We need a folding hexacopter for our line crews, who carry tools and fittings up to pylons that no truck can reach. We'll build it ourselves, 60 a year, and our depots have to repair it with ordinary workshop tools. It must lift 60 kg and hover for 16 minutes with that load, with a fifth of the charge still left at the end. Hover at full load should take no more than 19 kW. Our chargers are for 66.6 V lithium packs, so stay with that voltage. Nobody should have to lift a battery over 16 kg, and swapping batteries mustn't need tools. Ready to fly but without a load, aim for 70 kg.

Our launch sites are fenced for 2.8 m between opposite motors, so keep to that. For the road it has to fold by hand, without tools, into a space 1.8 m by 1.8 m and 1.4 m high. While it stands on the ground, a crate 700 mm wide and 600 mm high must fit underneath, ready to be hooked on. Our shackles need a 16 mm eye, and our winch bolts on with two M8 bolts 120 mm apart. Slung loads swing, so count on 20 degrees.

It works outdoors, in dust and light rain. Someone standing next to it must be able to kill all the motors with one push, and the pilot must be able to do the same from outside the rotors' reach. I'd like parts and batteries to stay under €25,000 for each aircraft. If price and a few kilos pull in different directions, talk to me, but I lean toward price.

The designer's answer:

## What 60 kg asks of six rotors

I plan on 79 kg ready to fly, a sum over the pieces still to be weighed, so 139 kg at take-off.

- Hover: 139 × 9.81 / 6 = 227 N per rotor, at about 2,000 rpm.
- Peak at 2,700 rpm: 227 × (2,700/2,000)² ≈ 410 N, or 1.8 times the weight.
- Slung load at peak: 60 × 9.81 × 1.8 ≈ 1,060 N; I take 1,100 N.

Opposite motors 2,800 mm apart put neighbours 1,400 mm apart. Rotors of 1,260 mm leave 140 mm between discs, or 130 mm where two motors lean toward each other. Each has 1.25 m² of disc, so ideal hover power is 1.96 kW. With 72 % for the rotor and 86 % for the electrics, six take 19 kW.

## Where it folds, and other choices

| Choice | At the brief's limits | Result |
|---|---|---|
| Fold down at the root, 330 mm out | 1,140 mm hangs from a pin 1,044 mm up | Strikes the ground |
| Fold sideways by 90 degrees, 640 mm out | Tips end √(640² + 830²) = 1,048 mm from the centre | About 2 m across, too wide |
| **Fold down, 640 mm out** | 830 mm hangs from 1,044 mm | Clears the ground by 214 mm |
| 1,000 mm rotors | 19 × 1.26 = 24 kW, 13 minutes | Too thirsty |
| **1,260 mm rotors** | 19 kW, 16 minutes | Chosen |
| One battery | 29 kg | Too heavy to lift |
| **Two batteries** | 14.5 kg each | Chosen |
| Carbon arm tubes, same size | About 2 kg lighter in all | Lose on price |
| **Drawn aluminium tubes** | 4.7 kg for six arms | Chosen |

The blades must fold too. With the arms down, neighbouring rotors are under 0.8 m apart and 1,260 mm blades would cross.

## An arm that thrust holds shut

The fold pin lies 36 mm below the tube's axis, so thrust presses the two sleeves' end faces together. At peak the hinge sees 410 × 0.76 = 312 N m. Taken at the top of the round, 63.5 mm above the pin, that is 4.9 kN. The 10 mm pin in double shear carries 31 MPa.

The lock has to carry the arm's weight and the shocks of landing. A lever on top presses a roller into a hook on the moving sleeve, and a sprung catch keeps the lever shut. Two bronze washers, squeezed by the pin's nut, brake the arm on its way down.

The tubes are 50 × 1.5 mm. At the root clamp's outer end, 410 × 1.102 = 452 N m over 2,690 mm³ gives 168 MPa, against about 500 MPa yield for 7075-T6. Fatigue at the clamp's edge has to be worked out before release. Each root block sits between two 3 mm plates. Its 469 N m becomes 7.4 kN in each plate, shared by four M8 fasteners.

## Motors, blades and heading

| | Needed | Available |
|---|---|---|
| Hover torque | 13 N m | 13 N m rated, no margin; if a 16 minute hover overheats the motor, it must be larger |
| Peak torque | 13 × 1.8 = 23.4 N m | 23 N m, about 2 % short, so the flight controller must hold the rotors to 2,000 × √(23/13) ≈ 2,660 rpm, 1.77 times the weight; to be tested |
| Phase current at 55 KV, rms | 0.82 × 13 / 0.174 = 61 A, peak 108 A | Controller 80 A, plug 70 A, both 150 A peak |
| Voltage at 2,700 rpm | 49 V | 66.6 V nominal |

The motors drive directly, without gears. Two 6003 bearings carry each shaft. At peak a blade pulls an estimated 6.7 kN, which its 12 mm bush puts on the 12 mm thick root at 47 MPa.

Three rotors turn each way. The four corner motors lean 3 degrees round their tubes, so that lean and torque yaw the same way: 227 × sin 3° × 1.4 + 13 ≈ 30 N m each. The hands therefore don't alternate round the aircraft, and the mixer must know this.

## Legs, batteries and load

Struts splayed 20 degrees stand on skids 1,244 mm apart. They are tied by two cross tubes 783 mm up, which leaves the ground between them free. The battery bay sits on these tubes and the payload beam hangs from them.

Taken as simply supported, each 22 × 2 mm cross tube carries half of 1,100 N at mid-span plus the bay: about 215 MPa, or 230 MPa with a 20 degree swing.

Two 18S packs of 48 Ah hold 6.4 kWh. Four fifths of that over 19 kW is 16 minutes. They slide onto plug-in receptacles behind a door held by two spring plungers.

## Pieces and processes at 60 a year

| Pieces | Material | Process | What it asks of the shape |
|---|---|---|---|
| Arm, strut, skid and cross tubes | 7075-T6 | Sawn, drilled in a jig | Stock sections, straight holes |
| Hub plates | 7075-T6 | Laser | Flat |
| Side rails, payload beam | 6061-T6 | Laser | Flat, 10 mm |
| Bay, door, side walls, brackets, tray | 5052-H32 | Laser, some bent | Relief at bends |
| Sleeves, levers, catches, propeller hubs | 7075-T6 | Milled | Corner radii to suit cutters |
| Root blocks, mounts, controller cases, leg fittings | 6061-T6 | Milled | The same; slits by saw |
| Motor bases and bells | 7075-T6 | Turned, milled | Seats cut in one chucking |
| Motor shafts | Stainless 303 | Turned | The same |
| Dome | ASA | Thermoformed | 3 degree draft |
| Root fairings, end caps | ASA | Injection moulded | Draft, even walls |
| Bus bars, fuse links | Copper | Laser, tinned | Flat |
| Posts, liners, runners, guide | Acetal | Turned, sawn or laser | Simple sections |

Bought: blades, stators and magnet rings, controllers, packs, receptacles, contactor, avionics, bearings and fasteners. The handset and the stop post are bought too; they stay on the ground and aren't in the model.

## Power, stop and leads

Hover draws 285 A, 143 A from each pack. One magnetically latching contactor feeds all six motors, so a lost supply can't open it in flight. A mushroom button at the tail trips it, and so does a guarded switch on the pilot's handset. Nobody can reach the tail while the rotors turn, so each aircraft comes with a second mushroom button, on a post at the launch site's fence, at least 3.5 m from the centre. It trips the contactor through the same radio, and a collar guards it against knocks. The flight controller closes the contactor only once the post has answered; losing the post's signal in flight trips nothing.

Either pack must be able to land the aircraft alone. It then carries 285 A, already 14 % over a 250 A fuse, and 19,000/54 ≈ 350 A when it sags to 54 V, so each pack has a 400 A fuse. Pack and receptacle carry 350 A for 60 s, in which the aircraft comes down 120 m at 2 m/s. They also carry 450 A for 5 s: at 54 V that is 24.3 kW, or (24.3/19)^(2/3) ≈ 1.18 times the weight, which stops the descent in little over a second. At 350 A the 35 mm² leads warm by about 0.6 K a second, 36 K in all. The contactor carries 700 A for 60 s and can break it.

A 10 mm² pair and a signal lead run inside each arm. They lie in waves for slack and pass the hinge through acetal liners with a 30 mm way. The flight controller's tray stands on soft silicone balls: 0.135 kg on 1.6 N/mm swings at 17 Hz, below the rotors' 33 Hz.

## Assembly and repair

Build the undercarriage, then the bay, lower plate, bus bars, inner tubes and upper plate. Hinges and motors are built on the bench. The arms go on, their leads are lugged and screwed down through the hatch, and the supply board covers them. The dome, packs and bay door come last.

An arm tube is clamped at the root, not bonded, so a depot can change it. The supply board must come off first to reach its lugs.

## Check against the brief

| Target | Verdict |
|---|---|
| Lift 60 kg | 1.8 times the weight by calculation, 1.6 times with the packs sagged to 54 V; to be tested |
| 16 minutes, 19 kW | Not shown yet: the sums just reach both, on estimated weight and efficiencies and with no margin, so any weight that the changes below add must be saved elsewhere; to be tested |
| 70 kg ready to fly | Missed: about 79 kg. Aluminium is part of that, for price. Carbon arm tubes would save only 2 kg: will you accept 79 kg? |
| 66.6 V | Met: 18 cells × 3.7 V |
| Batteries under 16 kg, no tools | Met: 14.5 kg |
| 2.8 m between motors | Met: 2 × 1,400 mm |
| Folded 1.8 × 1.8 × 1.4 m | Met: 1.61 × under 1.5 × 1.23 m, levers open |
| Fold by hand | No tools needed; washer friction to be tested |
| Crate 700 × 600 mm | Met: 800 mm clear at that height, beam 746 mm up |
| 16 mm eye, two M8 at 120 mm | Met: the payload beam has a 16 mm hole, and a 9 mm hole 60 mm to either side |
| 20 degree swing | Cross tubes 230 MPa against about 500 MPa yield; their fatigue and the bonded joints' strength are still to be calculated, and the joints to be tested |
| Dust and light rain | To be tested: the dome has a gasket, but the hinges and motors are open, and so is the gap round the bay door. Seals for the bearings and that door must be settled before release |
| Stop from outside the rotors' reach | Provided on the handset; to be tested |
| Stop by someone next to it | One push at the tail does it while the rotors stand still, but that button is 0.3 m from the centre and the blades sweep from 0.77 m outward. While they turn, one push on the post does it, 3.5 − (1.40 + 0.63) ≈ 1.5 m outside the blade tips; its radio link has to be tested |
| €25,000 | Not costed; stock tubes, laser-cut plates and a formed dome serve it, but suppliers' prices must be added up before release |
| 60 a year, depot repair | Partly met: arm roots, motors and most electronics are clamped or screwed, but the motor controllers are bonded to their lids, the leg joints are bonded and the hinge sleeves riveted, so those take longer. Each spare controller is therefore stocked bonded to its lid. The leg joints must be clamped instead, at some cost in weight; the slits, ears and screws for that have to be worked out |

Weak spots:

- Each arm tip rises about 38 mm at peak thrust, by the tube's bending alone. The flight controller's tuning has to allow for arms this soft, which is still to be worked out and flown.
- Full thrust draws an estimated 285 × (2,660/2,000)³ ≈ 670 A, above the 500 A that the contactor carries steadily and the 400 A that both packs do, so the flight controller cuts it back after 30 s. With the packs sagged to 54 V it would draw 670 × 66.6/54 ≈ 830 A, more than they and the contactor carry for that long, so the flight controller also holds the current to 700 A. That leaves 37.8 kW, or (37.8/19)^(2/3) ≈ 1.6 times the weight.
- If one pack gives out, the other has to land the aircraft within the 60 s for which it carries 350 A, or the aircraft can come down. The flight controller starts the descent at once and keeps within the pack's limits; to be tested at full load with a fifth of the charge left. It also keeps the aircraft from climbing more than 100 m above the launch site, so that 50 s at 2 m/s bring it down and 10 s remain to brake and land.
- A lost rotor at full load isn't covered. The aircraft could fall on someone, so the flight controller must be able to land it on the remaining rotors. Whether spin order and lean allow that has to be worked out and tested; if not, the rotor layout must change, perhaps at a cost in weight.

The model that follows has neither clamped leg joints nor a proven landing after a lost rotor. That landing holds up its release, and so do the leg joints, the tests of the stop post's link and of landing on one pack, and the fatigue sums, seals and prices that are still open above.

design.py (build123d, millimetres) builds the pieces and their assembly, and ends with product, the parts list, where each made piece names the folder of its shop programs. Its other words: bodies: what moves as one, the first standing still; joins: how the copies of a body hold; joints: a tree, each at 0 in the pose drawn; after: joints that move first; holds_by: the pair that keeps a setting, or hand, or load; stops: copies that meet at the end of a range; springs: their two ends; cables: drawn only; order: each copy with the way it comes from, and how far; show: about six seconds of the product at work; carries: the load of its use; yearly: how many are made in a year; spec: the ratings, loads, sizes and flows of such a product; drives: what moves each axis; tools: tool points with their payload; balances: it walks, flies, swims or balances. Part 1 of 4:

FILE: design.py
"""Heavy-lift folding hexacopter: 2.8 m between opposite motors, 60 kg of payload."""

import functools
import math
from collections import namedtuple

from build123d import *


# ---- Layout. Heights count from the plane of the arms, an arm's x runs outward, the nose is at -y.
HEIGHT = 1080  # arm plane above the ground
ARM_COUNT = 6
FOLD_AT = 640  # centre to fold pin
MOTOR_AT = 1400  # centre to rotor axis
CANT = [0, -3, 3, 0, -3, 3]  # the corner motors lean toward the centre line
# 1 is anticlockwise from above. Each canted rotor turns so that its torque and its cant yaw the aircraft the same way; the mixer is set to this order.
SPIN = [1, -1, 1, -1, -1, 1]

# ---- Stock and standard sizes
PITCH = {3: 0.5, 4: 0.7, 5: 0.8, 6: 1, 8: 1.25, 10: 1.5}
CLEAR = {3: 3.4, 4: 4.5, 5: 5.5, 6: 6.6, 8: 9, 10: 10.5}
CLINCH = {5: (6.4, 8.7, 2), 6: (8.7, 11, 4), 8: (10.5, 12.7, 5.5)}  # self-clinching nuts: hole, body, its height
CLINCH_HOLE = CLINCH[5][0]
RIVET_D, RIVET_HOLE = 4, 4.1
LEAD_IN = 0.5
BLEND, CORNER, FINE_CORNER = 6.5, 3.5, 1.6  # inside corners left by cutters of 12, 6 and 3 mm
SLIT, SAW_D = 2, 63  # clamp slits and the slitting saw that runs out in them
SEAT_PLAY, BOND_PLAY = 0.2, 0.3  # of a drawn tube, which strays 0.15, in a slit clamp and in a bonded socket

# ---- Arm tubes
TUBE_D, TUBE_WALL = 50, 1.5
TUBE_START, TUBE_PAST = 212, 55  # the inner tube's root; the outer tube's end beyond the rotor axis
TUBE_SEAT = TUBE_D + SEAT_PLAY

# ---- Hub
PLATE_T, HUB_GAP = 3, 60
DECK = HUB_GAP / 2 + PLATE_T  # outer face of either plate
ROOT_W, ROOT_T, ROOT_CORNER = 76, 16, 3
ROOT_AT = (222, 290)  # the two ribs of an arm's clamp, which a waist joins
ROOT_MID, ROOT_RIB = sum(ROOT_AT) / 2, (ROOT_AT[1] - ROOT_AT[0]) / 2
ROOT_WAIST = (56, 40)  # across, beside the tube and at the plates
ROOT_SCREW, ROOT_SCREW_Y, ROOT_SCREW_HOLE = 8, 31, 8.4  # the two pinch bolts are tightened to 17 N m and no more, for the thin tube's sake
WALL_AT, WALL_L = 232, 200
TAB_W, TAB_PITCH, TAB_PLAY, TAB_LEAD = 20, 120, (0.5, 0.2), 1.5  # play across and along a tab
WALL_WINDOW, WALL_WINDOW_PITCH = (44, 26), 62
WALL_RELIEF = 1  # beyond its tabs a wall stands back from the plates, which close with the root clamps
UPPER_REACH, UPPER_NOSE = 302, 42  # upper plate at an arm, and its half width there
HATCH_R, LOBE_W = 100, 18
LOBE_ANGLES = (30, 150, 210, 330)
STANDOFF_R, SPACER_R, SPACER_H = 128, 60, 8
PLATE_MARGIN = 2.5  # lower plate beyond the dome
GROMMET_HOLE, GROMMET_WAY = 20, 15
COAX_HOLE = (222, -150)

# ---- Dome
DOME_PLAN = [(126, 303), (200, 260), (294, 70), (324, 46)]  # one quarter of the rim
DOME_RIM, DOME_DRAFT, DOME_SHEET, DOME_WALL = -27.5, 3, 3, 2.1
DOME_CORNER = 6
DOME_LIP = (1, 2.5, 20)  # the band round the rim: how far it stands out, its height, and the lean of the shoulder above it
ROOF_R, NOSE_TOP, BROW_RISE = 860, 99, 3.5  # nose and brow are spheres about one centre
BROW_LINE = ((-252, 42), (-160, 88))  # y, z on the slope from the brow down to the nose
CHIN_LINE = ((-300, 38), (-252, 63))  # the same on the facet over the lamp panel
CROWN_AXIS, CROWN_TOP, CROWN_R, CROWN_CENTRE, CROWN_BLEND = -600, 119, 454, -314, 120
CREASE = ((0, -104, 109), (220, -207, 49))  # the crown's front edge, at the middle and at its end
HUMP_Y, HUMP_TOP, HUMP_R, HUMP_FLANK = 60, 117, 617, 197  # the flanks lean 45 degrees
LAMP_AT = [(-25, 35), (25, 35), (0, 15)]  # on the panel, from the middle of its lower edge
LAMP_HOLE = 16.2
STOP_AT = (0, 52)  # on the tail panel
DOME_SCREW_X, DOME_SCREW_UP, DOME_SLOT = 65, 12, 6
GASKET_T, GASKET_W = 3, 5  # keeps spray out under the rim; the hub breathes at the arms and grommets
BRACKET_W, BRACKET_FOOT, BRACKET_UP, BRACKET_T = 30, 26, 24, 2
BRACKET_RIVET = (8, 17)

# ---- Root fairing
FAIRING_W, FAIRING_H, FAIRING_CORNER, FAIRING_WALL = 82, 55, 2.5, 1.2
FAIRING_FROM, FAIRING_TO = ROOT_AT[1] + ROOT_T / 2, 428
FAIRING_END_D = 52.6
NOTCH_AT, NOTCH_W, NOTCH_TOP = 324, 75.5, 28  # where it leaves the dome

# ---- Arm hinge, from the fold pin's place on the tube's axis
SLEEVE_D, SLEEVE_L, SLEEVE_WAY = 55, 71, 45
SLEEVE_R = SLEEVE_D / 2
SLEEVE_STOP = 14  # where the tube ends, on the liner's flange
SLEEVE_RIVET = 49
EAR_W, EAR_FROM, EAR_Z, EAR_SCREW = 16, 42, -39, (56, -33)  # the clamp screw is tightened to 2.5 N m and no more, with thread locker
PIN_D, PIN_Z, KNUCKLE_R, KNUCKLE_FLAT = 10, -36, 9, 8.4
PIN_PLAY, PIN_HEAD, PIN_SHOULDER, PIN_THREAD = 0.03, (16, 7), 35, (8, 13)  # shoulder screw ISO 7379
TONGUE_W, FORK_W, FORK_FROM, FORK_RUN_OUT = 20, 36, 22, 3
# The pin's nut squeezes the fork on two bronze washers with 5.6 kN. Their 24 N m of friction let the arm down gently, and hold it folded against 32 N at the motor.
FOLD_WASHER = (18, 10.2, 0.5)
FOLD_SPRING = (18, 8.4, 2, 2.3)  # conical washer DIN 6796 M8: outside, bore, thickness, and its height as set, of 2.6 when free
FORK_GAP = TONGUE_W + 2 * FOLD_WASHER[2]
LINER_WAY, LINER_MOUTH, LINER_PRESS, LINER_SINK, LINER_FLANGE = 30, 3, 0.1, 1, (49, 1.5)  # keeps the leads off the rims and out of the closing faces
SLEEVE_SHOULDER = SLEEVE_STOP - LINER_FLANGE[1]  # the liner's flange is shut in between it and the tube
HEEL = 9.5  # pin to the tongue's heel and to the roof of the fork, which meet at 90 degrees
TONGUE_TO = 15
BUSH_D = 12
LUG_W, LUG_R = 10, 5.5
LEVER_PIN, ROLLER_AT = (-7, 45), (12, 34)  # lines from the roller to the two pins meet at 110 degrees
ROLLER_D, ROLLER_L, ROLLER_BORE = 8, 9.8, 5.05  # ground in steps of 0.05; each hinge gets the one that leaves no play
HOOK_RAMP = [(20, 1.3), (6, 0), (0, 0)]  # lever angle and the hook's drop there: it draws the arm up, and the roller snaps over a crest into its seat
DOWEL_D, GUIDE_D, DOWEL_OVER, DOWEL_PRESS = 5, 3, 0.01, 0.02  # m6 pins lie over their size, and their holes under it
HOOK_TOP = 44
KEEPER = (20, 25.5, 31)  # the post's two faces and the tip of its lip
KEEPER_Z = (42, 47)
KEEPER_END = 33
LEVER_W, LEVER_WAY, LEVER_ROOF = 20, 10.2, 51
FOLD_OPEN, LEVER_OPEN = 90, 120  # the open lever leans back past upright, and its weight keeps it there
LEVER_TOP, LEVER_TAIL = 53, (-16, 49.4)
LEVER_OUTLINE = [LEVER_TAIL, (LEVER_TAIL[0], 46), (-13, 40), (4, 29), (23, 29), (28, 41), (72, 41), (72, LEVER_TOP)]
CATCH_W, CATCH_TRAVEL = 9.9, 5
CATCH_OUTLINE = [(27.5, 41.8), (27.5, 40.5), (31, 37), (36, 37), (40, 41), (77, 41), (80, 37.5), (86, 37.5), (90, 43), (95, 43), (103, 38.5), (112, 41), (112, 44), (104, 42.5), (94, 50.8), (33, 50.8), (33, 41.8)]
GUIDE_X, GUIDE_Z, GUIDE_PLAY = (44, 68), 46, 0.1
SPRING_D, SPRING_WIRE, SPRING_L, SPRING_FREE, SPRING_COILS = 4.6, 0.5, 13, 16, 8
WINDOW_CORNER = 1.3
SPRING_FROM = GUIDE_X[1] - GUIDE_D / 2 - SPRING_L

# ---- Motor mount and end cap, from the rotor axis on the tube's axis
MOUNT_D, MOUNT_FROM = 57, -51
PAD_TOP, PAD_T, PAD_W, PAD_L, PAD_CORNER, RIDGE_W = 32, 6, 90, 60, 8, 24
KEEL_W, FOOT_W, FOOT_Z = 14, 28, (-46, -41)
KEEL_OUTLINE = [(-37, -46), (43, -46), (43, -41), (38, -36)]
KEEL_SCREWS, KEEL_SCREW_Z = (-34, -3, 28), -34
MOUNT_SLOTS, MOUNT_SLOT = (-21, 24), (8, 30)
FOOT_NOTCHES, NOTCH_DEPTH = (-11, 17), 2
SET_SCREWS, SET_SCREW_L, DOG = (-6, 13), 6, (2.5, 2)  # their dog points enter the tube, and set the cant
MOTOR_PCD, MOTOR_SCREW_ANGLES = 84, (60, 120, 240, 300)  # four M6
SPIGOT_D, SPIGOT_H = 44, 2
CAP_T, CAP_BOSS, CAP_PLUG, CAP_TAB = 11, (38, 4), 14, (12, -42)
CAP_WALL, CAP_DRAFT = 2, 1

# ---- Motor
BEARING = (17, 35, 10)  # 6003
BEARING_Z, BEARING_SEAT = (39, 63), BEARING[1] + 0.02  # the upper one is bonded against its shoulder; the lower slides, and the wave washer preloads both
SHAFT_D, BELL_PRESS = BEARING[0] + 0.01, 0.06  # k5 seats
BASE_D, BASE_TOP, STEP_D, STEP_TOP, NECK_D, NECK_TOP, NECK_WAY = 100, 41, 62, 50, 42, 76, 31
CIRCLIP_GROOVE = (37, 1.6)  # DIN 472 35 x 1.5
WAVE_H, WAVE_FREE, WAVE_PRESS = 1.7, 3, 0.3  # the wave washer's room, its height when free, and how far it is drawn into the ring that it presses
CIRCLIP_Z = BEARING_Z[0] - WAVE_H - 1.5
AIR_PCD, AIR_D, AIR_ANGLES = 80, 14, (0, 30, 90, 150, 210, 270, 330)
LEAD_NOTCH = (22, 33)  # width, and its end from the axis
PHASE_BLOCK = (-47, -39)
STATOR_D, STACK_Z, STACK_H, SLOTS, POLES = 114, 51, 25, 36, 42
STATOR_PCD, STATOR_SCREW, STATOR_WEB, STATOR_ANGLES = 52, 5, 6, (0, 120, 240)
WINDING = (41, 54, 4)  # inner and outer radius, overhang
RING_D, RING_BORE, RING_Z, RING_H = 123, 115, 49, 29
BELL_D, BELL_Z, BELL_TOP, BELL_WEB, BELL_EDGE = 128, 44, 91, 4, 2
VENTS, VENT_Z, VENT_H, VENT_SAW, VENT_AT = 18, 82, 5, 16, 66.5  # 1000 mm2 in all; they fling out the air that enters round the base
FLANGE_D, FLANGE_Z, COLLAR_D, SHAFT_TOP = 46, 80, 22, 96
SHAFT_END = BEARING_Z[0] + 0.3
SHAFT_THREAD = 16

# ---- Propeller
PROP_PCD, PROP_SCREW_SINK = 36, 2
PIVOT_AT, HUB_W, JAW_R, BLOCK_L, BLOCK_CORNER = 42, 40, 16, 48, 3
JAW_TOP, BLOCK_TOP, HUB_TOP = 101, 115, 122
CAP_WINDOW, CAP_WINDOW_AT = 7, 24
TANG_T, TANG_L, TANG_DRAFT = 12, 30, 2
BLADE_BUSH = (12, 8.2, BLOCK_TOP - JAW_TOP)  # the screw clamps it between the jaws
FRICTION_WASHER = (28, 12.2, 0.5)
DISC_SPRING = (25, 12.2, 0.7, 1.6)  # DIN 2093 C: outside, bore, thickness, free height; it has 1 mm of room
BLADE_Z = BLOCK_TOP - FRICTION_WASHER[2] - TANG_T / 2
BLADE_FOLD = 96
# radius, leading edge, trailing edge, pitch angle, thickness
BLADE_ROWS = [(60, 12, -12, 0, 7.5), (70, 13, -13, 2, 10), (84, 16, -15, 9, 12), (105, 22, -22, 18, 12.5), (135, 29, -31, 23, 12.5), (180, 33, -35, 23, 11), (240, 34, -35, 21, 9), (305, 33, -33, 18.5, 8),
              (395, 30, -30, 15, 7), (485, 26, -27, 11.5, 5.5), (535, 22, -26, 10, 5), (575, 17, -25, 9, 4), (605, 10, -25, 8, 3.5), (630, -3, -26, 8, 3)]
# from the leading edge: share of the chord, and of the thickness above and below the chord
AEROFOIL = [(0.012, 0.15, 0.1), (0.06, 0.39, 0.2), (0.16, 0.62, 0.25), (0.33, 0.75, 0.25), (0.55, 0.68, 0.21), (0.76, 0.46, 0.17), (0.92, 0.23, 0.13), (0.985, 0.1, 0.08)]

# ---- Motor controller, in the mount's frame
CASE_FROM, CASE_TO, CASE_W, CASE_Z, CASE_TOP = -197, -67, 46, 25.5, 50
CASE_FLOOR, CASE_WALL, CASE_CORNER = 28, 2.5, 3.5
TRAY_W, TRAY_TOP, TRAY_TO = 30, 31, -52
SADDLE_AT, SADDLE_L, SADDLE_W, SADDLE_Z, SADDLE_TOP = -138, 70, 55, 0.5, 18
STRAP_W, STRAP_T, STRAP_SCREW_Y, STRAP_EAR, BOSS_R = 19, 2.5, 31, 9, 5
STRAP_X = [SADDLE_AT + s * (SADDLE_L - STRAP_W) / 2 for s in (-1, 1)]
ARCH_H = 6
LID_SCREWS = [(x, y) for x in (-192, -79) for y in (-18, 18)]
LID_TOP, LID_BEVEL, GROOVE_DEPTH = 59, 6, 4
LID_GROOVES = [(-184 + 8.5 * i, 3.5) for i in range(8)] + [(-113, 6.5), (-92, 6.5)]
CASE_SEAM = (-85, 2.2, 0.5)  # place, width and depth
ENTRY_BUSH, ENTRY_FLANGE = (23, 20, 11.5), (30, 1.5)  # lines the leads' way through case and tube, and pins the one to the other
PHASE_Y, PHASE_Z, PHASE_D, SEAL_SIZE, SEAL_SQUEEZE = (-7, 0, 7), 37, 5, (24, 12), 0.5
PLUG_SIZE, PLUG_X, SNOUT = (20, 8), (-86, -62), (26, 12, 15)  # the motor's plug, and the module's socket for it
MODULE = (84, 38, 17)
MODULE_X = -131

# ---- Undercarriage
SPLAY, TRACK, LEG_Y = 20, 1244, 100
FOAM_D, FOAM_BORE, FOAM_L, SKID_L = 60, 20, 310, 1070
SKID_Z = FOAM_D / 2 - HEIGHT
SKID_D, SKID_WALL, STRUT_D, STRUT_WALL, RAIL_D, RAIL_WALL = 20, 3, 25, 2, 22, 2
LEG_L = (-DECK - SKID_Z) / math.cos(math.radians(SPLAY))
LEG_TOP_X = TRACK / 2 - LEG_L * math.sin(math.radians(SPLAY))
RAIL_Z = -297
RAIL_X = TRACK / 2 - (RAIL_Z - SKID_Z) * math.tan(math.radians(SPLAY))
BARREL_D = 32
TEE_D, TEE_L, TEE_SHOULDER, TEE_TOP, TEE_FLOOR, TEE_BOLT = 31, 44, 17, 62, 14, 42
SOCKET_X, SOCKET_W, SOCKET_CORNER, SOCKET_SHOULDER, SOCKET_END, SOCKET_BOLT = (-28, 21), 44, 7, -23, -73, -52
SOCKET_SCREWS = [(u, v) for u in (-20, 10) for v in (-15, 15)]  # along the plate
STRUT_L = round(LEG_L + SOCKET_SHOULDER - TEE_FLOOR, 1)
FITTING_Z, FITTING_STEP = (-48, 24), -8
FITTING_EAR = [(25, -38), (32, -10)]
FITTING_SCREWS = [(23, -17), (20.5, -29)]
RAIL_BOSS_D, RAIL_BOSS, RAIL_FLOOR, RAIL_BOLT = 29, (-50, -24), -20, -37
RAIL_L = 2 * round(RAIL_X + RAIL_FLOOR, 1)
SIDE_RAIL_T, SIDE_RAIL_H, SIDE_RAIL_EYE = 10, 14, 32
SIDE_RAIL_X = RAIL_X + RAIL_BOSS[0] - SIDE_RAIL_T / 2
BEAM_LOW, SLING_AT, SLING_D, BEAM_BOLTS = SIDE_RAIL_EYE / 2, 21, 16, (60, 4.5)  # the payload beam under the bay, downward from the tubes' axes

# ---- Battery bay
BAY_W, BAY_FRONT, BAY_BACK, BAY_TOP = 354, -162, 165, -79
BAY_FLOOR = RAIL_Z + RAIL_D / 2
BAY_T, BAY_R, BAY_RELIEF = 1.5, 2, 1.5
LID_FLANGE, LID_RIVET_DOWN, SIDE_RIVETS, BACK_RIVETS = 24, 15, (-135, 0, 135), (-100, 100)
DOOR_T, DOOR_GAP, DOOR_FLANGE = 2, 2, 42
DOOR_FACE = BAY_FRONT - DOOR_GAP - DOOR_T
LATCH_AT, LATCH_PIN, LATCH_TRAVEL = (140, -140), (6, 8), 9  # each pin goes through the lid into its pack
LATCH_BODY, LATCH_KNOB, LATCH_HOLE, LATCH_PRESS, LATCH_POCKET = (12, 10), (16, 7), 8.4, 0.08, 8
HINGE_X, HINGE_L, LEAF, LEAF_T, HINGE_R, KNUCKLES = 87, 36, 22, 1.5, 3, 7
DOOR_OPEN = 251.6  # it hangs out of the packs' way, and swings on until it meets the payload beam
HINGE_RIVETS, HINGE_RIVET_AT = (-9, 9), 15
HINGE_AXIS = (DOOR_FACE - 2.5, BAY_FLOOR - 2.5)
BAY_SADDLE_X, BAY_SADDLE_W, BAY_SADDLE_EAR, BAY_SADDLE_SCREW, BAY_SADDLE_WALL = 150, 14, 5, 23, 3
PACK = (158, 266, 192)
PACK_X, PACK_BACK = 86, 113
RUNNER, RUNNER_FROM, RUNNER_X, RUNNER_SCREWS, SIDE_RUNNER_Z = (20, 10), -155, 45, (-130, 70), -185  # a pack slides on two of them with 35 N
PACK_Z = BAY_FLOOR + BAY_T + RUNNER[1]
DIVIDER, DIVIDER_Y, DIVIDER_NOSE = (12, 30), (-160, 82), 14  # between it and the side runner a pack has 1.5 of play
GRIP, GRIP_LIP = (110, 32, 50), (6, 18)
PAD_SIZE, PAD_THICK, PAD_RADIUS, PAD_Z = (100, 30), 12, 8, (-250, -105)  # close to the hinges and the flange, so that the door hardly bends
LEAD_Y, MINUS_X, PLUS_X, DATA_AT = 145, 16, 66, (125, 132)
DOCK_X, DOCK_Z, DOCK_SIZE, DOCK_SCREWS, DOCK_SNOUT = 72, -250, (132, 40), (-50, 50), (86, 20)
FUSE_Z, FUSE_SIZE, FUSE_SCREWS, FUSE_STEP = -160, (30, 36, 90), (-10, 30), 27
TERMINAL_OUT, LINK_W, LINK_ENDS = 24, 20, ((34, DOCK_Z), (PLUS_X, -193))  # a copper link joins each receptacle to its fuse
OUTLET_AT, OUTLET_FLANGE, OUTLET_DEPTH = (130, -130), (20, 8), 12  # the payload's socket in the back wall
PACK_PLUG = (60, 20, 12)

# ---- Power distribution and avionics
BUS_T, MINUS_Z, PLUS_Z = 4, -17, 10
MINUS_RING, MINUS_LUG_R, FEED_Y, FEED_TAB = (50, 70), 60, 80, (54, 92)
PLUS_RING, PLUS_LUG_R, PLUS_TONGUE, PRECHARGE_Y = (22, 44), 34, 28, 84
POST_R, POST_ANGLES, POST_D, POST_SHANK = 60, (30, 150, 270), 20, 12
CONTACTOR_Y, CONTACTOR_D, CONTACTOR_POLES, CONTACTOR_SCREWS = 197, 58, (183, 211), 36
CONTACTOR_EAR, CONTACTOR_FLANGE, POLE_WINDOW = (14, 8), 64, 16  # it comes out downward, once its poles are undone through the window
SENSOR_Y, SENSOR_SIZE, SENSOR_SCREW = 128, (44, 12, 24), 12
BOARD_R, BOARD_T = 80, 1.6
BOARD_Z = DECK + SPACER_H
SOCKET_R, INNER_SOCKET_R, SOCKET_H = 68, 54, 6  # the board's sockets stand upright
BUFFER_AT = [(x, y) for x in (-33, 33) for y in (118, 182)]
BUFFER_H, BUFFER_D, BUFFER_NECK, BUFFER_WALL = 15, 16, 7, 1.2  # 135 g on four of 0.4 N/mm swing at 17 Hz, well under the rotors' 33 and the blades' 67
TRAY_SIZE, TRAY_T, TRAY_Y = (84, 100), 2, 150
BAR_FUSE = (10, 26, 6)  # across, long, and its start from the screw
PILOT = (44, 94, 20)
PILOT_Z = DECK + BUFFER_H + TRAY_T
RECEIVER, RECEIVER_Y = (76, 50, 16), -150
RADIO, RADIO_AT, UNIT_SCREW = (36, 64, 16), (165, -62), 20
AERIAL_AT, AERIAL, AERIAL_STUD = (55, 258), (10, 150), (6.35, 11)  # they hang under the tail, clear of both plates; SMA bulkhead, 1/4-36

# ---- Antenna masts
MAST_AT, MAST_EAR = (297, -160), 24
MAST_D, MAST_WALL, MAST_Z = 12, 1, (-24, 102)
MAST_FOOT_D, MAST_FOOT_H, MAST_THREAD, MAST_STUD, COAX_WAY = 20, 20, 10, 13, 5
MAST_SCREW_Z, MAST_KNOB = 11, (12, 4)
ANTENNA_D, ANTENNA_Z, ANTENNA_NECK, ANTENNA_BUMP = 68, (104, 118), (28, 94), (28, 131)

LOW = (Align.CENTER, Align.CENTER, Align.MIN)
UP, DOWN, OUT, IN, LEFT, RIGHT = (0, 0, 1), (0, 0, -1), (1, 0, 0), (-1, 0, 0), (0, 1, 0), (0, -1, 0)

# A machined hole: kind is drill, flat (flat-bottomed), ream, bore, seat (half a bore), tap (blind) or tap through.
Bore = namedtuple("Bore", "kind d at way depth lead", defaults=[0])


def polar(radius, degrees):
    return radius * math.cos(math.radians(degrees)), radius * math.sin(math.radians(degrees))


def facing(at, way):
    """A place whose z points along way."""
    return Plane(at, z_dir=way).location


def bore(holes):
    """Cuts these holes in the part that is being built."""
    for hole in holes:
        with Locations(facing(hole.at, hole.way)):
            Cylinder(hole.d / 2, hole.depth, align=LOW, mode=Mode.SUBTRACT)
            if hole.kind == "tap":
                Cylinder((hole.d - PITCH[hole.d]) / 2, hole.depth + 3 * PITCH[hole.d], align=LOW, mode=Mode.SUBTRACT)
            if hole.lead:
                Cone(hole.d / 2 + hole.lead, hole.d / 2, hole.lead, align=LOW, mode=Mode.SUBTRACT)


def block(x, y, z, mode=Mode.ADD):
    """A box between two values of each axis, in the part that is being built."""
    with Locations((sum(x) / 2, sum(y) / 2, sum(z) / 2)):
        Box(abs(x[1] - x[0]), abs(y[1] - y[0]), abs(z[1] - z[0]), mode=mode)


def rod(d, z0, z1, mode=Mode.ADD):
    with Locations((0, 0, (z0 + z1) / 2)):
        Cylinder(d / 2, abs(z1 - z0), mode=mode)


def both(half):
    return -half, half


def outline(points):
    """A polygon through these points, in the sketch that is being built."""
    area = sum(a[0] * b[1] - a[1] * b[0] for a, b in zip(points, [*points[1:], points[0]]))
    Polygon(*(points if area > 0 else points[::-1]), align=None)


def punch(points, d):
    with Locations(*points):
        Circle(d / 2, mode=Mode.SUBTRACT)


def near(sketch, *points):
    """The sketch's corners that lie closest to these points."""
    return [sketch.vertices().sort_by_distance((*p, 0))[0] for p in points]


def turned(profile):
    """A solid of revolution about z through (radius, z) points."""
    with BuildPart() as piece:
        with BuildSketch(Plane.XZ):
            outline(profile)
        revolve(axis=Axis.Z)
    return piece.part


def ring(outer, inner, length):
    with BuildPart() as piece:
        Cylinder(outer / 2, length, align=LOW)
        Hole(inner / 2)
    return piece.part


def tube(d, wall, length, holes=()):
    """Tube along z from 0."""
    with BuildPart() as piece:
        add(ring(d, d - 2 * wall, length))
        bore(holes)
    return piece.part


def ribbed_ring(d, ribs, x):
    """Section across a tube fitting at x: a round with ribs (width, z of the far end), blended into it."""
    with BuildSketch(Plane.YZ.offset(x)) as section:
        Circle(d / 2)
        for width, z in ribs:
            with Locations((0, z / 2)):
                Rectangle(width, abs(z))
        roots = [(s * w / 2, math.copysign(math.sqrt(d * d - w * w) / 2, z)) for w, z in ribs for s in (-1, 1)]
        fillet(near(section, *roots), BLEND)
    return section.sketch


def saw_cut(width, rim, x0, x1):
    """What the slitting saw takes from below, with its rim at that height and its centre going from x0 to x1."""
    with BuildPart() as cut:
        with BuildSketch(Plane.XZ):
            with Locations(((x0 + x1) / 2, rim - SAW_D / 2)):
                SlotCenterToCenter(abs(x1 - x0), SAW_D)
        extrude(amount=width / 2, both=True)
    return cut.part


# ======== Dome, fairings and blades


def rim_sketch(inset, z, corner=DOME_CORNER):
    """The dome's plan, inset from its outside at the rim."""
    half = [(x, -y) for x, y in DOME_PLAN] + DOME_PLAN[::-1]
    with BuildSketch(Plane.XY.offset(z)) as plan:
        outline(half + [(-x, -y) for x, y in half])
        if inset:
            offset(amount=-inset, kind=Kind.INTERSECTION)
        if corner:
            fillet(plan.vertices(), corner)
    return plan.sketch


def slope(line, inset):
    """A plane across the dome through two (y, z) points, sunk by inset; its normal points up."""
    (y0, z0), (y1, z1) = line
    return Plane((0, y0, z0), z_dir=(0, z0 - z1, y1 - y0)).offset(-inset)


def roof_sphere(rise):
    with BuildPart() as roof:
        with Locations(Location((0, 0, NOSE_TOP - ROOF_R), (90, 0, 0))):
            Sphere(ROOF_R + rise, rotation=(0, 0, 0))
        block(both(400), both(400), (-80, 200), Mode.INTERSECT)
    return roof.part


@functools.cache
def dome_body(inset=0, below=0):
    """The solid dome, inset from its outside and running on under its rim by below."""
    with BuildPart() as crown:
        with BuildSketch(Plane.XZ) as arch:
            with Locations((0, CROWN_CENTRE)):
                Circle(CROWN_R - inset)
            with Locations((0, (CROWN_TOP - inset) / 2)):
                Rectangle(2 * CROWN_R, CROWN_TOP - inset, mode=Mode.INTERSECT)
            fillet(arch.vertices().group_by(Axis.Y)[-1], CROWN_BLEND - inset)
        axle = Axis((0, 0, CROWN_AXIS), OUT)
        revolve(arch.sketch.rotate(axle, -30), axle, 60)
        middle, end = Vector(CREASE[0]), Vector(CREASE[1])
        back = inset / abs((end - middle).cross(Vector(0, 1, 1)).normalized().Y)
        tip = middle.Y - middle.Z + back
        sweep_back = (end.Y - end.Z - middle.Y + middle.Z) / end.X
        with BuildSketch() as wedge:  # the crown ends in a vee that leans back 45 degrees
            outline([(0, tip), (450, tip + 450 * sweep_back), (450, -700), (-450, -700), (-450, tip + 450 * sweep_back)])
        extrude(wedge.sketch, 250, dir=(0, 1, 1), both=True, mode=Mode.SUBTRACT)
    with BuildPart() as brow:
        add(roof_sphere(BROW_RISE - inset))
        split(bisect_by=slope(BROW_LINE, inset), keep=Keep.BOTTOM)
    with BuildPart() as hump:
        with BuildSketch(Plane.YZ):
            with Locations((HUMP_Y, HUMP_TOP - HUMP_R)):
                Circle(HUMP_R - inset)
            with Locations((170, 90)):
                Rectangle(340, 140, mode=Mode.INTERSECT)
        extrude(amount=HUMP_FLANK, both=True)
        for side in (-1, 1):
            split(bisect_by=Plane((0, 0, HUMP_FLANK), z_dir=(side, 0, 1)).offset(-inset), keep=Keep.BOTTOM)
    with BuildPart() as body:
        add(roof_sphere(-inset))
        add([brow.part, crown.part, hump.part])
        split(bisect_by=slope(CHIN_LINE, inset), keep=Keep.BOTTOM)
        lean = math.tan(math.radians(DOME_DRAFT))
        foot = rim_sketch(inset - below * lean, DOME_RIM - below, 0)
        with BuildPart(mode=Mode.INTERSECT) as skirt:
            extrude(foot, 170, taper=DOME_DRAFT)
            fillet([e for e in skirt.edges() if e.bounding_box().size.Z > 100], DOME_CORNER - inset)
        out, high, shoulder = DOME_LIP
        with BuildPart() as lip:
            foot = rim_sketch(inset - out - below * lean, DOME_RIM - below, DOME_CORNER + out - inset)
            extrude(foot, below + high - inset * math.tan(math.radians(shoulder / 2)), dir=UP, taper=DOME_DRAFT)
            extrude(lip.faces().sort_by(Axis.Z)[-1], 2 * high, taper=shoulder)
    return body.part


def panel(turn=0):
    """The lamp panel's outer face (turned 180: the tail panel), from the middle of its lower edge."""
    return Rot(0, 0, turn) * Pos(0, -DOME_PLAN[0][1], DOME_RIM) * Rot(90 - DOME_DRAFT, 0, 0)


DOME_HOLES = [Bore("drill", LAMP_HOLE, (panel(turn) * Pos(*at, 0.5)).position, -Plane(panel(turn)).z_dir, DOME_WALL + 2)
              for turn, at in [*((0, at) for at in LAMP_AT), (180, STOP_AT)]]


def make_dome():
    with BuildPart() as dome:
        add(dome_body())
        add(dome_body(DOME_WALL, 5), mode=Mode.SUBTRACT)
        with PolarLocations(0, ARM_COUNT):  # a notch for each arm
            block((NOTCH_AT - 12, NOTCH_AT + 12), both(NOTCH_W / 2), (DOME_RIM - 1, NOTCH_TOP), Mode.SUBTRACT)
        with BuildSketch(Plane.XZ):  # arches that drop over the four screws
            with Locations(*[(x, DOME_RIM) for x in both(DOME_SCREW_X)]):
                SlotCenterToCenter(2 * DOME_SCREW_UP, DOME_SLOT, rotation=90)
        extrude(amount=DOME_PLAN[0][1] + DOME_LIP[0] + 1, both=True, mode=Mode.SUBTRACT)
        bore(DOME_HOLES)
    return dome.part


def fairing_body(inset=0):
    """Squarish at the dome, round at the tube; the flanks hollow out toward the tube."""
    with BuildPart() as body:
        for along in (step / 5 for step in range(6)):
            high = FAIRING_H + (FAIRING_END_D - FAIRING_H) * along - 2 * inset
            with BuildSketch(Plane.YZ.offset(FAIRING_FROM + (FAIRING_TO - FAIRING_FROM) * along)):
                RectangleRounded(high + (FAIRING_W - FAIRING_H) * (1 - along) ** 1.8, high, FAIRING_CORNER - inset + (FAIRING_END_D / 2 - 0.2 - FAIRING_CORNER) * along**1.3)
        loft()
    return body.part


def make_root_fairing():
    with BuildPart() as fairing:
        add(fairing_body())
        add(fairing_body(FAIRING_WALL), mode=Mode.SUBTRACT)
    return fairing.part


def blade_section(radius, lead, trail, pitch, thick):
    """An aerofoil across the blade, from the pivot's middle."""
    rise = math.tan(math.radians(pitch))

    def side(heights):
        """From the leading to the trailing edge, round at both."""
        shares = [0, *[row[0] for row in AEROFOIL], 1]
        points = [(radius - PIVOT_AT, y, y * rise + h * thick) for y, h in zip([lead + (trail - lead) * u for u in shares], [0, *heights, 0])]
        angles = [math.acos(1 - 2 * u) for u in shares]
        ends = [Vector(0, 0, heights[0] * thick / angles[1]), Vector(0, 0, -heights[-1] * thick / (math.pi - angles[-2]))]
        return Edge.make_spline(points, tangents=ends, parameters=angles, scale=False)

    return Wire([side([up for _, up, _ in AEROFOIL]), side([-down for _, _, down in AEROFOIL])])


def folding_blade(hand):
    """Hand 1 turns anticlockwise."""
    with BuildPart() as blade:
        with BuildSketch() as tang:
            Circle(JAW_R)
            with Locations((TANG_L / 2, 0)):
                Rectangle(TANG_L, 2 * JAW_R)
            fillet(tang.vertices().group_by(Axis.X)[-1], 6)
        extrude(amount=TANG_T / 2, both=True, taper=TANG_DRAFT)
        add(Solid.make_loft([blade_section(*row) for row in BLADE_ROWS]))
        if hand < 0:
            mirror(about=Plane.XZ, mode=Mode.REPLACE)
        rod(BLADE_BUSH[0] + 0.1, *both(TANG_T / 2), Mode.SUBTRACT)
    return blade.part


def make_anticlockwise_blade():
    return folding_blade(1)


def make_clockwise_blade():
    return folding_blade(-1)


# ======== Arms

INNER_TUBE_L = FOLD_AT - SLEEVE_STOP - TUBE_START
OUTER_TUBE_L = MOTOR_AT + TUBE_PAST - FOLD_AT - SLEEVE_STOP


def tube_holes(d, z, turn=0):
    """A hole in either side of an arm tube, turned about it."""
    return [Bore("drill", d, (*polar(-TUBE_D / 2, a), z), (*polar(1, a), 0), 2 * TUBE_WALL) for a in (turn + 90, turn - 90)]


def outer_tube_holes(cant):
    """The rivets' holes, and those that set the pod's cant: four for the mount's dog points, and the leads' way."""
    rotor = OUTER_TUBE_L - TUBE_PAST
    return [*tube_holes(RIVET_HOLE, SLEEVE_RIVET - SLEEVE_STOP), *[hole for x in SET_SCREWS for hole in tube_holes(DOG[0] + 0.1, rotor + x, cant)],
            Bore("drill", ENTRY_BUSH[0] + 0.2, (*polar(-TUBE_D / 2, cant), rotor + SADDLE_AT), (*polar(1, cant), 0), 6)]


INNER_TUBE_HOLES = tube_holes(5.1, ROOT_AT[1] - TUBE_START)[:1] + tube_holes(RIVET_HOLE, FOLD_AT - SLEEVE_RIVET - TUBE_START)
OUTER_TUBES = {0: "Outer tube", min(CANT): "Left canted tube", max(CANT): "Right canted tube"}  # as seen from the hub


def make_inner_tube():
    return tube(TUBE_D, TUBE_WALL, INNER_TUBE_L, INNER_TUBE_HOLES)


def make_outer_tube():
    return tube(TUBE_D, TUBE_WALL, OUTER_TUBE_L, outer_tube_holes(0))


def make_left_canted_tube():
    return tube(TUBE_D, TUBE_WALL, OUTER_TUBE_L, outer_tube_holes(min(CANT)))


def make_right_canted_tube():
    return tube(TUBE_D, TUBE_WALL, OUTER_TUBE_L, outer_tube_holes(max(CANT)))


ROOT_L = 2 * ROOT_RIB + ROOT_T
ROOT_HOLES = [Bore("bore", TUBE_SEAT, (ROOT_L / 2, 0, 0), IN, ROOT_L, LEAD_IN),
              *[Bore("tap", ROOT_SCREW, (x, -ROOT_SCREW_Y, -way[2] * HUB_GAP / 2), way, 13) for x in both(ROOT_RIB) for way in (UP, DOWN)],
              *[Bore("drill", ROOT_SCREW_HOLE, (x, ROOT_SCREW_Y, HUB_GAP / 2), DOWN, HUB_GAP) for x in both(ROOT_RIB)],
              Bore("tap through", 5, (ROOT_RIB, -ROOT_W / 2, 0), LEFT, (ROOT_W - TUBE_D) / 2 + 1)]


def make_root_block():
    """Screwed to both plates on one side; on the other, two bolts through the plates close its slit."""
    with BuildPart() as root:
        with BuildSketch(Plane.YZ):
            RectangleRounded(ROOT_W, HUB_GAP, ROOT_CORNER)
        extrude(amount=ROOT_L / 2, both=True)
        for across, above in zip(ROOT_WAIST, (0, ROOT_WAIST[1] / 2)):
            with BuildSketch(Plane.XY.offset(above)) as waist, GridLocations(0, across + ROOT_W, 1, 2):
                RectangleRounded(ROOT_L - 2 * ROOT_T, ROOT_W, BLEND)
            extrude(waist.sketch, HUB_GAP, dir=UP, mode=Mode.SUBTRACT)
            extrude(waist.sketch.moved(Pos(0, 0, -2 * above)), HUB_GAP, dir=DOWN, mode=Mode.SUBTRACT)
        block(both(ROOT_L), (0, ROOT_W), both(SLIT / 2), Mode.SUBTRACT)
        bore(ROOT_HOLES)
    return root.part


def sleeve_holes(side):
    """What both hinge sleeves have; side -1 is the fixed one."""
    screw = (side * EAR_SCREW[0], EAR_SCREW[1])
    return [Bore("bore", TUBE_SEAT, (side * SLEEVE_L, 0, 0), (-side, 0, 0), SLEEVE_L - SLEEVE_SHOULDER, LEAD_IN),
            Bore("bore", SLEEVE_WAY, (0, 0, 0), (side, 0, 0), SLEEVE_SHOULDER + 1, LEAD_IN),
            *[Bore("drill", RIVET_HOLE, (side * SLEEVE_RIVET, -way[1] * SLEEVE_R, 0), way, 4) for way in (LEFT, RIGHT)],
            Bore("drill", CLEAR[5], (screw[0], EAR_W / 2, screw[1]), RIGHT, (EAR_W - SLIT) / 2),
            Bore("tap through", 5, (screw[0], -EAR_W / 2, screw[1]), LEFT, (EAR_W - SLIT) / 2)]


FIXED_SLEEVE_HOLES = sleeve_holes(-1) + [Bore("ream", PIN_D, (0, FORK_W / 2, PIN_Z), RIGHT, FORK_W, LEAD_IN),
                                         Bore("ream", DOWEL_D + 0.05, (LEVER_PIN[0], LUG_W / 2, LEVER_PIN[1]), RIGHT, LUG_W)]
MOVING_SLEEVE_HOLES = sleeve_holes(1) + [Bore("ream", BUSH_D, (0, TONGUE_W / 2, PIN_Z), RIGHT, TONGUE_W, LEAD_IN)]
SLEEVE_SLIT = (4 - TUBE_D / 2, EAR_FROM + 8, SLEEVE_L + SAW_D / 2 + 2)  # the saw's rim, and where its centre ends and starts
FORK_SLOT = (PIN_Z + HEEL, -FORK_FROM + 4, KNUCKLE_R + SAW_D / 2 + 2)


def sleeve_clamp(side, start):
    """The round end of a hinge sleeve, with the ears that close its slit."""
    with BuildPart() as clamp:
        extrude(ribbed_ring(SLEEVE_D, [(EAR_W, EAR_Z)], side * start), SLEEVE_L - start, dir=(side, 0, 0))
        with BuildSketch(Plane.XZ) as gap:
            outline([(0, -SLEEVE_R), (side * EAR_FROM, -SLEEVE_R), (side * EAR_FROM, -60), (0, -60)])
            fillet(near(gap, (side * EAR_FROM, -SLEEVE_R)), CORNER)
        extrude(amount=SLEEVE_R, both=True, mode=Mode.SUBTRACT)
        for s in (-1, 1):  # flats for the screw
            block((0, side * SLEEVE_L), (s * EAR_W / 2, s * SLEEVE_R), (-60, -SLEEVE_R), Mode.SUBTRACT)
    return clamp.part


def tangent_from(point, centre, radius, turn):
    """Where a line from point touches a circle, on its left (turn 1) or right."""
    dx, dy = point[0] - centre[0], point[1] - centre[1]
    angle = math.degrees(math.atan2(dy, dx) - turn * math.acos(radius / math.hypot(dx, dy)))
    return centre[0] + polar(radius, angle)[0], centre[1] + polar(radius, angle)[1]


def make_fixed_sleeve():
    start = FORK_FROM + FORK_RUN_OUT
    with BuildPart() as sleeve:
        extrude(ribbed_ring(SLEEVE_D, [(LUG_W, LEVER_PIN[1] + LUG_R + 1), (FORK_W, PIN_Z - KNUCKLE_R - 1)], -start), start + KNUCKLE_R + 1, dir=OUT)
        with BuildSketch(Plane.XZ) as side:  # seen from the side: the lever's lug above, the fork below
            top, low = (-FORK_FROM, SLEEVE_R), (-FORK_FROM, -SLEEVE_R)
            outline([top, (-start, SLEEVE_R), (-start, -SLEEVE_R), low, tangent_from(low, (0, PIN_Z), KNUCKLE_R, -1), (0, PIN_Z), (0, LEVER_PIN[1] - 7),
                     tangent_from((0, LEVER_PIN[1] - 7), LEVER_PIN, LUG_R, -1), tangent_from(top, LEVER_PIN, LUG_R, 1)])
            with Locations((0, PIN_Z)):
                Circle(KNUCKLE_R)
            with Locations(LEVER_PIN):
                Circle(LUG_R)
            with Locations((0, PIN_Z + KNUCKLE_FLAT)):
                Rectangle(KNUCKLE_R, KNUCKLE_R, align=(Align.MIN, Align.MIN), mode=Mode.SUBTRACT)
            fillet(near(side, top, low), CORNER)
        extrude(amount=SLEEVE_R + 1, both=True, mode=Mode.INTERSECT)
        for s in (-1, 1):
            block(both(SLEEVE_L), (s * LUG_W / 2, s * SLEEVE_R), (SLEEVE_R, 60), Mode.SUBTRACT)
        add(sleeve_clamp(-1, start))
        add(saw_cut(FORK_GAP, *FORK_SLOT), mode=Mode.SUBTRACT)
        add(saw_cut(SLIT, SLEEVE_SLIT[0], -SLEEVE_SLIT[1], -SLEEVE_SLIT[2]), mode=Mode.SUBTRACT)
        bore(FIXED_SLEEVE_HOLES)
    return sleeve.part


def make_moving_sleeve():
    swing = math.dist(LEVER_PIN, ROLLER_AT)
    rest = math.degrees(math.atan2(ROLLER_AT[1] - LEVER_PIN[1], ROLLER_AT[0] - LEVER_PIN[0]))
    seat = ROLLER_D / 2
    hook = [Vector(LEVER_PIN) + polar(swing - seat - drop, rest + angle) for angle, drop in HOOK_RAMP]
    floor, flat = ROLLER_AT[1] - seat, (-math.sqrt(KNUCKLE_R**2 - KNUCKLE_FLAT**2), PIN_Z + KNUCKLE_FLAT)
    with BuildPart() as sleeve:
        extrude(ribbed_ring(SLEEVE_D, [(LUG_W, KEEPER_Z[1] + 1), (TONGUE_W, PIN_Z - KNUCKLE_R - 1)], -HEEL - 1), HEEL + 1 + KEEPER_END, dir=OUT)
        with BuildSketch(Plane.XZ) as side:  # seen from the side: hook and keeper above, the tongue below
            with BuildLine():
                Polyline(hook[0], (hook[0].X - 2.5, HOOK_TOP), (0, HOOK_TOP), (0, flat[1]), flat)
                ThreePointArc(flat, Vector(0, PIN_Z) + polar(KNUCKLE_R, 135), (-KNUCKLE_R, PIN_Z))
                web = tangent_from((TONGUE_TO, -SLEEVE_R), (0, PIN_Z), KNUCKLE_R, 1)
                Polyline((-KNUCKLE_R, PIN_Z), (-HEEL, PIN_Z - 3), (-HEEL, PIN_Z - KNUCKLE_R), (0, PIN_Z - KNUCKLE_R))
                RadiusArc((0, PIN_Z - KNUCKLE_R), web, -KNUCKLE_R)
                Polyline(web, (TONGUE_TO, -SLEEVE_R), (KEEPER_END, -SLEEVE_R), (KEEPER_END, SLEEVE_R), (KEEPER[1], SLEEVE_R), (KEEPER[1], KEEPER_Z[0]), (KEEPER[2], KEEPER_Z[0]),
                         (KEEPER[2], KEEPER_Z[0] + 1), (KEEPER[2] - 4, KEEPER_Z[1]), (KEEPER[0], KEEPER_Z[1]), (KEEPER[0], floor), (ROLLER_AT[0], floor))
                ThreePointArc((ROLLER_AT[0], floor), Vector(ROLLER_AT) + polar(seat, 210), hook[2])
                ThreePointArc(hook[2], hook[1], hook[0])
            make_face()
            fillet(near(side, (TONGUE_TO, -SLEEVE_R), (KEEPER[1], SLEEVE_R), (KEEPER[0], floor)), CORNER)
            fillet(near(side, (KEEPER[1], KEEPER_Z[0])), FINE_CORNER)
        extrude(amount=SLEEVE_R + 1, both=True, mode=Mode.INTERSECT)
        for s in (-1, 1):
            block(both(SLEEVE_L), (s * LUG_W / 2, s * SLEEVE_R), (SLEEVE_R, 60), Mode.SUBTRACT)
            block(both(SLEEVE_L), (s * TONGUE_W / 2, s * SLEEVE_R), (-60, PIN_Z + HEEL), Mode.SUBTRACT)
        add(sleeve_clamp(1, KEEPER_END))
        add(saw_cut(SLIT, *SLEEVE_SLIT), mode=Mode.SUBTRACT)
        bore(MOVING_SLEEVE_HOLES)
    return sleeve.part


LINER_R, LINER_L = (SLEEVE_WAY + LINER_PRESS) / 2, SLEEVE_STOP
LINER_OUTSIDE = [(LINER_R - 1, LINER_SINK), (LINER_R, LINER_SINK + 1), (LINER_R, SLEEVE_SHOULDER), (LINER_FLANGE[0] / 2, SLEEVE_SHOULDER), (LINER_FLANGE[0] / 2, LINER_L)]
LINER_INSIDE = [(LINER_WAY / 2 + LINER_MOUTH, LINER_SINK), (LINER_WAY / 2, LINER_SINK + LINER_MOUTH), (LINER_WAY / 2, LINER_L - LINER_MOUTH), (LINER_WAY / 2 + LINER_MOUTH, LINER_L)]


def make_hinge_liner():
    """From the sleeve's end face."""
    return turned(LINER_OUTSIDE + LINER_INSIDE[::-1])


def make_lock_roller():
    return ring(ROLLER_D, ROLLER_BORE, ROLLER_L)


LEVER_HOLES = [*[Bore("ream", DOWEL_D - DOWEL_PRESS, (x, LEVER_W / 2, z), RIGHT, LEVER_W, 0.3) for x, z in (LEVER_PIN, ROLLER_AT)],
               *[Bore("ream", GUIDE_D - DOWEL_PRESS, (x, LEVER_W / 2, GUIDE_Z), RIGHT, LEVER_W, 0.3) for x in GUIDE_X]]


def roof_end():
    """Where the lever's roof must end to meet the back of the lug as the lever comes to its open angle."""
    touch = Vector(tangent_from((-FORK_FROM, SLEEVE_R), LEVER_PIN, LUG_R, 1)) - Vector(LEVER_PIN)
    normal = touch.normalized().rotate(Axis.Z, -LEVER_OPEN)
    return LEVER_PIN[0] + (LUG_R - (LEVER_ROOF - LEVER_PIN[1]) * normal.Y) / normal.X


def make_lock_lever():
    step = [(roof_end(), LEVER_TOP), (roof_end(), LEVER_TAIL[1])]
    with BuildPart() as lever:
        with BuildSketch(Plane.XZ) as side:
            outline(LEVER_OUTLINE + step)
            fillet(near(side, *LEVER_OUTLINE[2:6]), 4.5)
            fillet(near(side, step[1]), FINE_CORNER)
        extrude(amount=LEVER_W / 2, both=True)
        block(both(100), both(LEVER_WAY / 2), (0, LEVER_ROOF), Mode.SUBTRACT)
        bore(LEVER_HOLES)
    return lever.part


def make_lock_catch():
    with BuildPart() as catch:
        with BuildSketch(Plane.XZ) as side:
            outline(CATCH_OUTLINE)
            fillet(near(side, CATCH_OUTLINE[-1]), FINE_CORNER)
            fillet(near(side, *[CATCH_OUTLINE[i] for i in (4, 5, 8, 9, 13)]), FINE_CORNER)
            with Locations((SPRING_FROM, GUIDE_Z)):  # the spring's window
                RectangleRounded(SPRING_L + 0.3, SPRING_D + 2 * WINDOW_CORNER, WINDOW_CORNER, align=(Align.MIN, Align.CENTER), mode=Mode.SUBTRACT)
            with Locations(*[(x - CATCH_TRAVEL / 2, GUIDE_Z) for x in GUIDE_X]):  # a slot for each guide pin; their ends stop the catch
                SlotCenterToCenter(CATCH_TRAVEL - GUIDE_PLAY, GUIDE_D + GUIDE_PLAY, mode=Mode.SUBTRACT)
        extrude(amount=CATCH_W / 2, both=True)
    return catch.part


def make_catch_spring():
    return ring(SPRING_D, SPRING_D - 2 * SPRING_WIRE, SPRING_L)


# ======== Motor pods

MOTOR_SCREWS = [polar(MOTOR_PCD / 2, a) for a in MOTOR_SCREW_ANGLES]

MOUNT_HOLES = [Bore("bore", TUBE_SEAT, (MOUNT_FROM, 0, 0), OUT, TUBE_PAST - MOUNT_FROM, LEAD_IN),
               Bore("bore", SPIGOT_D + 0.1, (0, 0, PAD_TOP), DOWN, SPIGOT_H + 0.5, LEAD_IN),
               *[Bore("drill", CLEAR[6], (*at, PAD_TOP), DOWN, PAD_T) for at in MOTOR_SCREWS],
               *[Bore("tap through", 4, (x, -way[1] * MOUNT_D / 2, 0), way, 4) for x in SET_SCREWS for way in (LEFT, RIGHT)],
               *[Bore("drill", CLEAR[4], (x, KEEL_W / 2, KEEL_SCREW_Z), RIGHT, (KEEL_W - SLIT) / 2) for x in KEEL_SCREWS],
               *[Bore("tap through", 4, (x, -KEEL_W / 2, KEEL_SCREW_Z), LEFT, (KEEL_W - SLIT) / 2) for x in KEEL_SCREWS]]
MOUNT_SLIT = (3 - TUBE_D / 2, MOUNT_FROM - SAW_D / 2, TUBE_PAST + SAW_D / 2)


def make_motor_mount():
    r, under = MOUNT_D / 2, PAD_TOP - PAD_T
    with BuildPart() as mount:
        with BuildSketch(Plane.YZ.offset(-PAD_L / 2)) as pad:
            Circle(r)
            with Locations((0, PAD_TOP - PAD_T / 2)):
                Rectangle(PAD_W, PAD_T)
            fillet(near(pad, *[(y, under) for y in both(math.sqrt(r * r - under * under))]), BLEND)
        extrude(amount=PAD_L)
        fillet([e for e in mount.edges().filter_by(Axis.Z) if abs(e.center().Y) > PAD_W / 2 - 1], PAD_CORNER)
        extrude(ribbed_ring(MOUNT_D, [(RIDGE_W, PAD_TOP), (KEEL_W, FOOT_Z[0])], MOUNT_FROM), TUBE_PAST - MOUNT_FROM, dir=OUT)
        for s in (-1, 1):  # flats for the clamp screws
            block(both(60), (s * KEEL_W / 2, s * r), (-60, -r), Mode.SUBTRACT)
        block((MOUNT_FROM, TUBE_PAST), both(FOOT_W / 2), FOOT_Z)
        with BuildSketch(Plane.XZ) as side:  # the keel's ends and the two slots that let the clamp close evenly
            outline([(MOUNT_FROM, PAD_TOP), (MOUNT_FROM, -r), *KEEL_OUTLINE, (KEEL_OUTLINE[-1][0], -r), (TUBE_PAST, -r), (TUBE_PAST, PAD_TOP)])
            fillet(near(side, KEEL_OUTLINE[-1], (KEEL_OUTLINE[-1][0], -r)), CORNER)
            with Locations(*[(x, 0) for x in MOUNT_SLOTS]):
                SlotOverall(MOUNT_SLOT[1], MOUNT_SLOT[0], rotation=90, mode=Mode.SUBTRACT)
            punch([(x, FOOT_Z[0] + NOTCH_DEPTH - BLEND) for x in FOOT_NOTCHES], 2 * BLEND)
        extrude(amount=PAD_W, both=True, mode=Mode.INTERSECT)
        block(both(60), both(SLIT / 2), (-60, MOUNT_SLIT[0]), Mode.SUBTRACT)
        bore(MOUNT_HOLES)
    return mount.part


def make_end_cap():
    plug, roof = TUBE_D - 2 * TUBE_WALL - 0.1, CAP_T - CAP_WALL
    with BuildPart() as cap:
        with BuildSketch():
            Circle(MOUNT_D / 2)
        extrude(amount=CAP_T, taper=CAP_DRAFT)
        fillet(cap.edges().sort_by(Axis.Z)[-1], 4)
        with BuildSketch(Plane.XY.offset(CAP_T)):
            Circle(CAP_BOSS[0] / 2)
        extrude(amount=CAP_BOSS[1], taper=CAP_DRAFT)
        fillet(cap.edges().sort_by(Axis.Z)[-1], 1.5)
        with BuildSketch(), Locations((-CAP_TAB[1] / 2, 0)):  # the fin under the cap
            RectangleRounded(-CAP_TAB[1], CAP_TAB[0], 3)
        extrude(amount=CAP_T - 1, taper=CAP_DRAFT)
        with BuildSketch(), Locations(((MOUNT_D / 2 - CAP_TAB[1] - CAP_WALL) / 2, 0)):
            RectangleRounded(-CAP_TAB[1] - CAP_WALL - MOUNT_D / 2, CAP_TAB[0] - 2 * CAP_WALL, 1)
        extrude(amount=roof - 1, taper=CAP_DRAFT, mode=Mode.SUBTRACT)
        with BuildSketch(Plane.XZ) as hollow:  # clears the inside, before the plug that goes into the tube is added
            lean, skirt, boss = math.tan(math.radians(CAP_DRAFT)), MOUNT_D / 2 - CAP_WALL, CAP_BOSS[0] / 2 - CAP_WALL
            outline([(0, 0), (skirt, 0), (skirt - roof * lean, roof), (boss, roof), (boss - CAP_BOSS[1] * lean, roof + CAP_BOSS[1]), (0, roof + CAP_BOSS[1])])
            fillet(near(hollow, (skirt, roof)), CAP_WALL)
        revolve(axis=Axis.Z, mode=Mode.SUBTRACT)
        root, taper = plug / 2 + roof * lean, (roof + CAP_PLUG) * lean
        add(turned([(root, roof), (root - CAP_WALL, roof), (root - CAP_WALL + taper, -CAP_PLUG), (root - taper, -CAP_PLUG)]))
        fillet([e for e in cap.edges().filter_by(GeomType.CIRCLE) if e.is_closed and e.radius < root + 0.1 and roof - 0.1 < e.center().Z < CAP_T + CAP_BOSS[1] - CAP_WALL + 0.1], 0.5)
    return cap.part


STRAP_SCREWS = [(x, y) for x in STRAP_X for y in both(STRAP_SCREW_Y)]
CASE_HOLES = [Bore("seat", TUBE_SEAT, (CASE_FROM, 0, 0), OUT, TRAY_TO - CASE_FROM),
              Bore("bore", ENTRY_BUSH[0], (SADDLE_AT, 0, CASE_FLOOR), DOWN, 6, LEAD_IN),
              *[Bore("drill", CLEAR[4], (*at, SADDLE_TOP), DOWN, SADDLE_TOP - SADDLE_Z) for at in STRAP_SCREWS],
              *[Bore("tap", 3, (*at, CASE_TOP), DOWN, 8) for at in LID_SCREWS]]


def case_plan():
    with BuildSketch() as plan:
        with Locations(((CASE_FROM + CASE_TO) / 2, 0)):
            RectangleRounded(CASE_TO - CASE_FROM, CASE_W, CASE_CORNER)
    return plan.sketch


def make_controller_case():
    with BuildPart() as case:
        extrude(case_plan().moved(Pos(0, 0, CASE_Z)), CASE_TOP - CASE_Z)
        with BuildSketch(Plane.XY.offset(CASE_Z)) as tray:  # the tray that carries the phase leads to the motor
            add(case_plan())
            with Locations((CASE_TO, 0)):
                Rectangle(2 * (TRAY_TO - CASE_TO), TRAY_W)
            fillet(near(tray, *[(CASE_TO, y) for y in both(TRAY_W / 2)]), CASE_CORNER)
        extrude(amount=TRAY_TOP - CASE_Z)
        with BuildSketch(Plane.XY.offset(SADDLE_Z)) as saddle:
            with Locations((SADDLE_AT, 0)):
                Rectangle(SADDLE_L, SADDLE_W)
            with Locations(*[(x, 0) for x in STRAP_X]):
                SlotCenterToCenter(2 * STRAP_SCREW_Y, 2 * BOSS_R, rotation=90)
            fillet(near(saddle, *[(x + dx, y) for x in STRAP_X for dx in both(BOSS_R) for y in both(SADDLE_W / 2)]), CASE_CORNER - 0.3)
        extrude(amount=SADDLE_TOP - SADDLE_Z)
        block((SADDLE_AT - SADDLE_L / 2, SADDLE_AT + SADDLE_L / 2), both(CASE_W / 2), (SADDLE_TOP, CASE_Z))
        with BuildSketch(Plane.XZ):  # the arch between the straps
            with Locations((SADDLE_AT, ARCH_H - 10)):
                RectangleRounded(SADDLE_L - 2 * STRAP_W, 20, BLEND)
        extrude(amount=SADDLE_W, both=True, mode=Mode.SUBTRACT)
        with BuildSketch(Plane.XY.offset(CASE_FLOOR)):  # leaves a post at each screw
            (x0, _), (x1, y1) = LID_SCREWS[0], LID_SCREWS[-1]
            with Locations(((x0 + x1) / 2, 0)):
                RectangleRounded(x1 - x0 - 8, CASE_W - 2 * CASE_WALL, CASE_CORNER)
            with Locations(((CASE_FROM + CASE_TO) / 2, 0)):
                RectangleRounded(CASE_TO - CASE_FROM - 2 * CASE_WALL, 2 * y1 - 8, CASE_CORNER)
        extrude(amount=CASE_TOP, mode=Mode.SUBTRACT)
        with BuildSketch(Plane.YZ.offset(CASE_TO)), Locations((0, PHASE_Z)):  # for the seal round the motor's plug
            SlotOverall(*SEAL_SIZE)
        extrude(amount=-CASE_WALL - 1, mode=Mode.SUBTRACT)
        seam, width, depth = CASE_SEAM
        for s in (-1, 1):
            block((seam - width / 2, seam + width / 2), (s * (CASE_W / 2 - depth), s * CASE_W), (CASE_Z, CASE_TOP), Mode.SUBTRACT)
        bore(CASE_HOLES)
    return case.part


def plug_section(play=0):
    """The phase plug, which one square end keys."""
    with BuildSketch() as section:
        SlotOverall(PLUG_SIZE[0] + play, PLUG_SIZE[1] + play)
        with Locations((PLUG_SIZE[0] / 4, 0)):
            RectangleRounded(PLUG_SIZE[0] / 2 + play, PLUG_SIZE[1] + play, 2)
    return section.sketch


def make_lead_seal():
    with BuildPart() as seal:
        with BuildSketch():
            SlotOverall(*[size + 2 * SEAL_SQUEEZE for size in SEAL_SIZE])
            add(plug_section(), mode=Mode.SUBTRACT)
        extrude(amount=GASKET_T)
    return seal.part
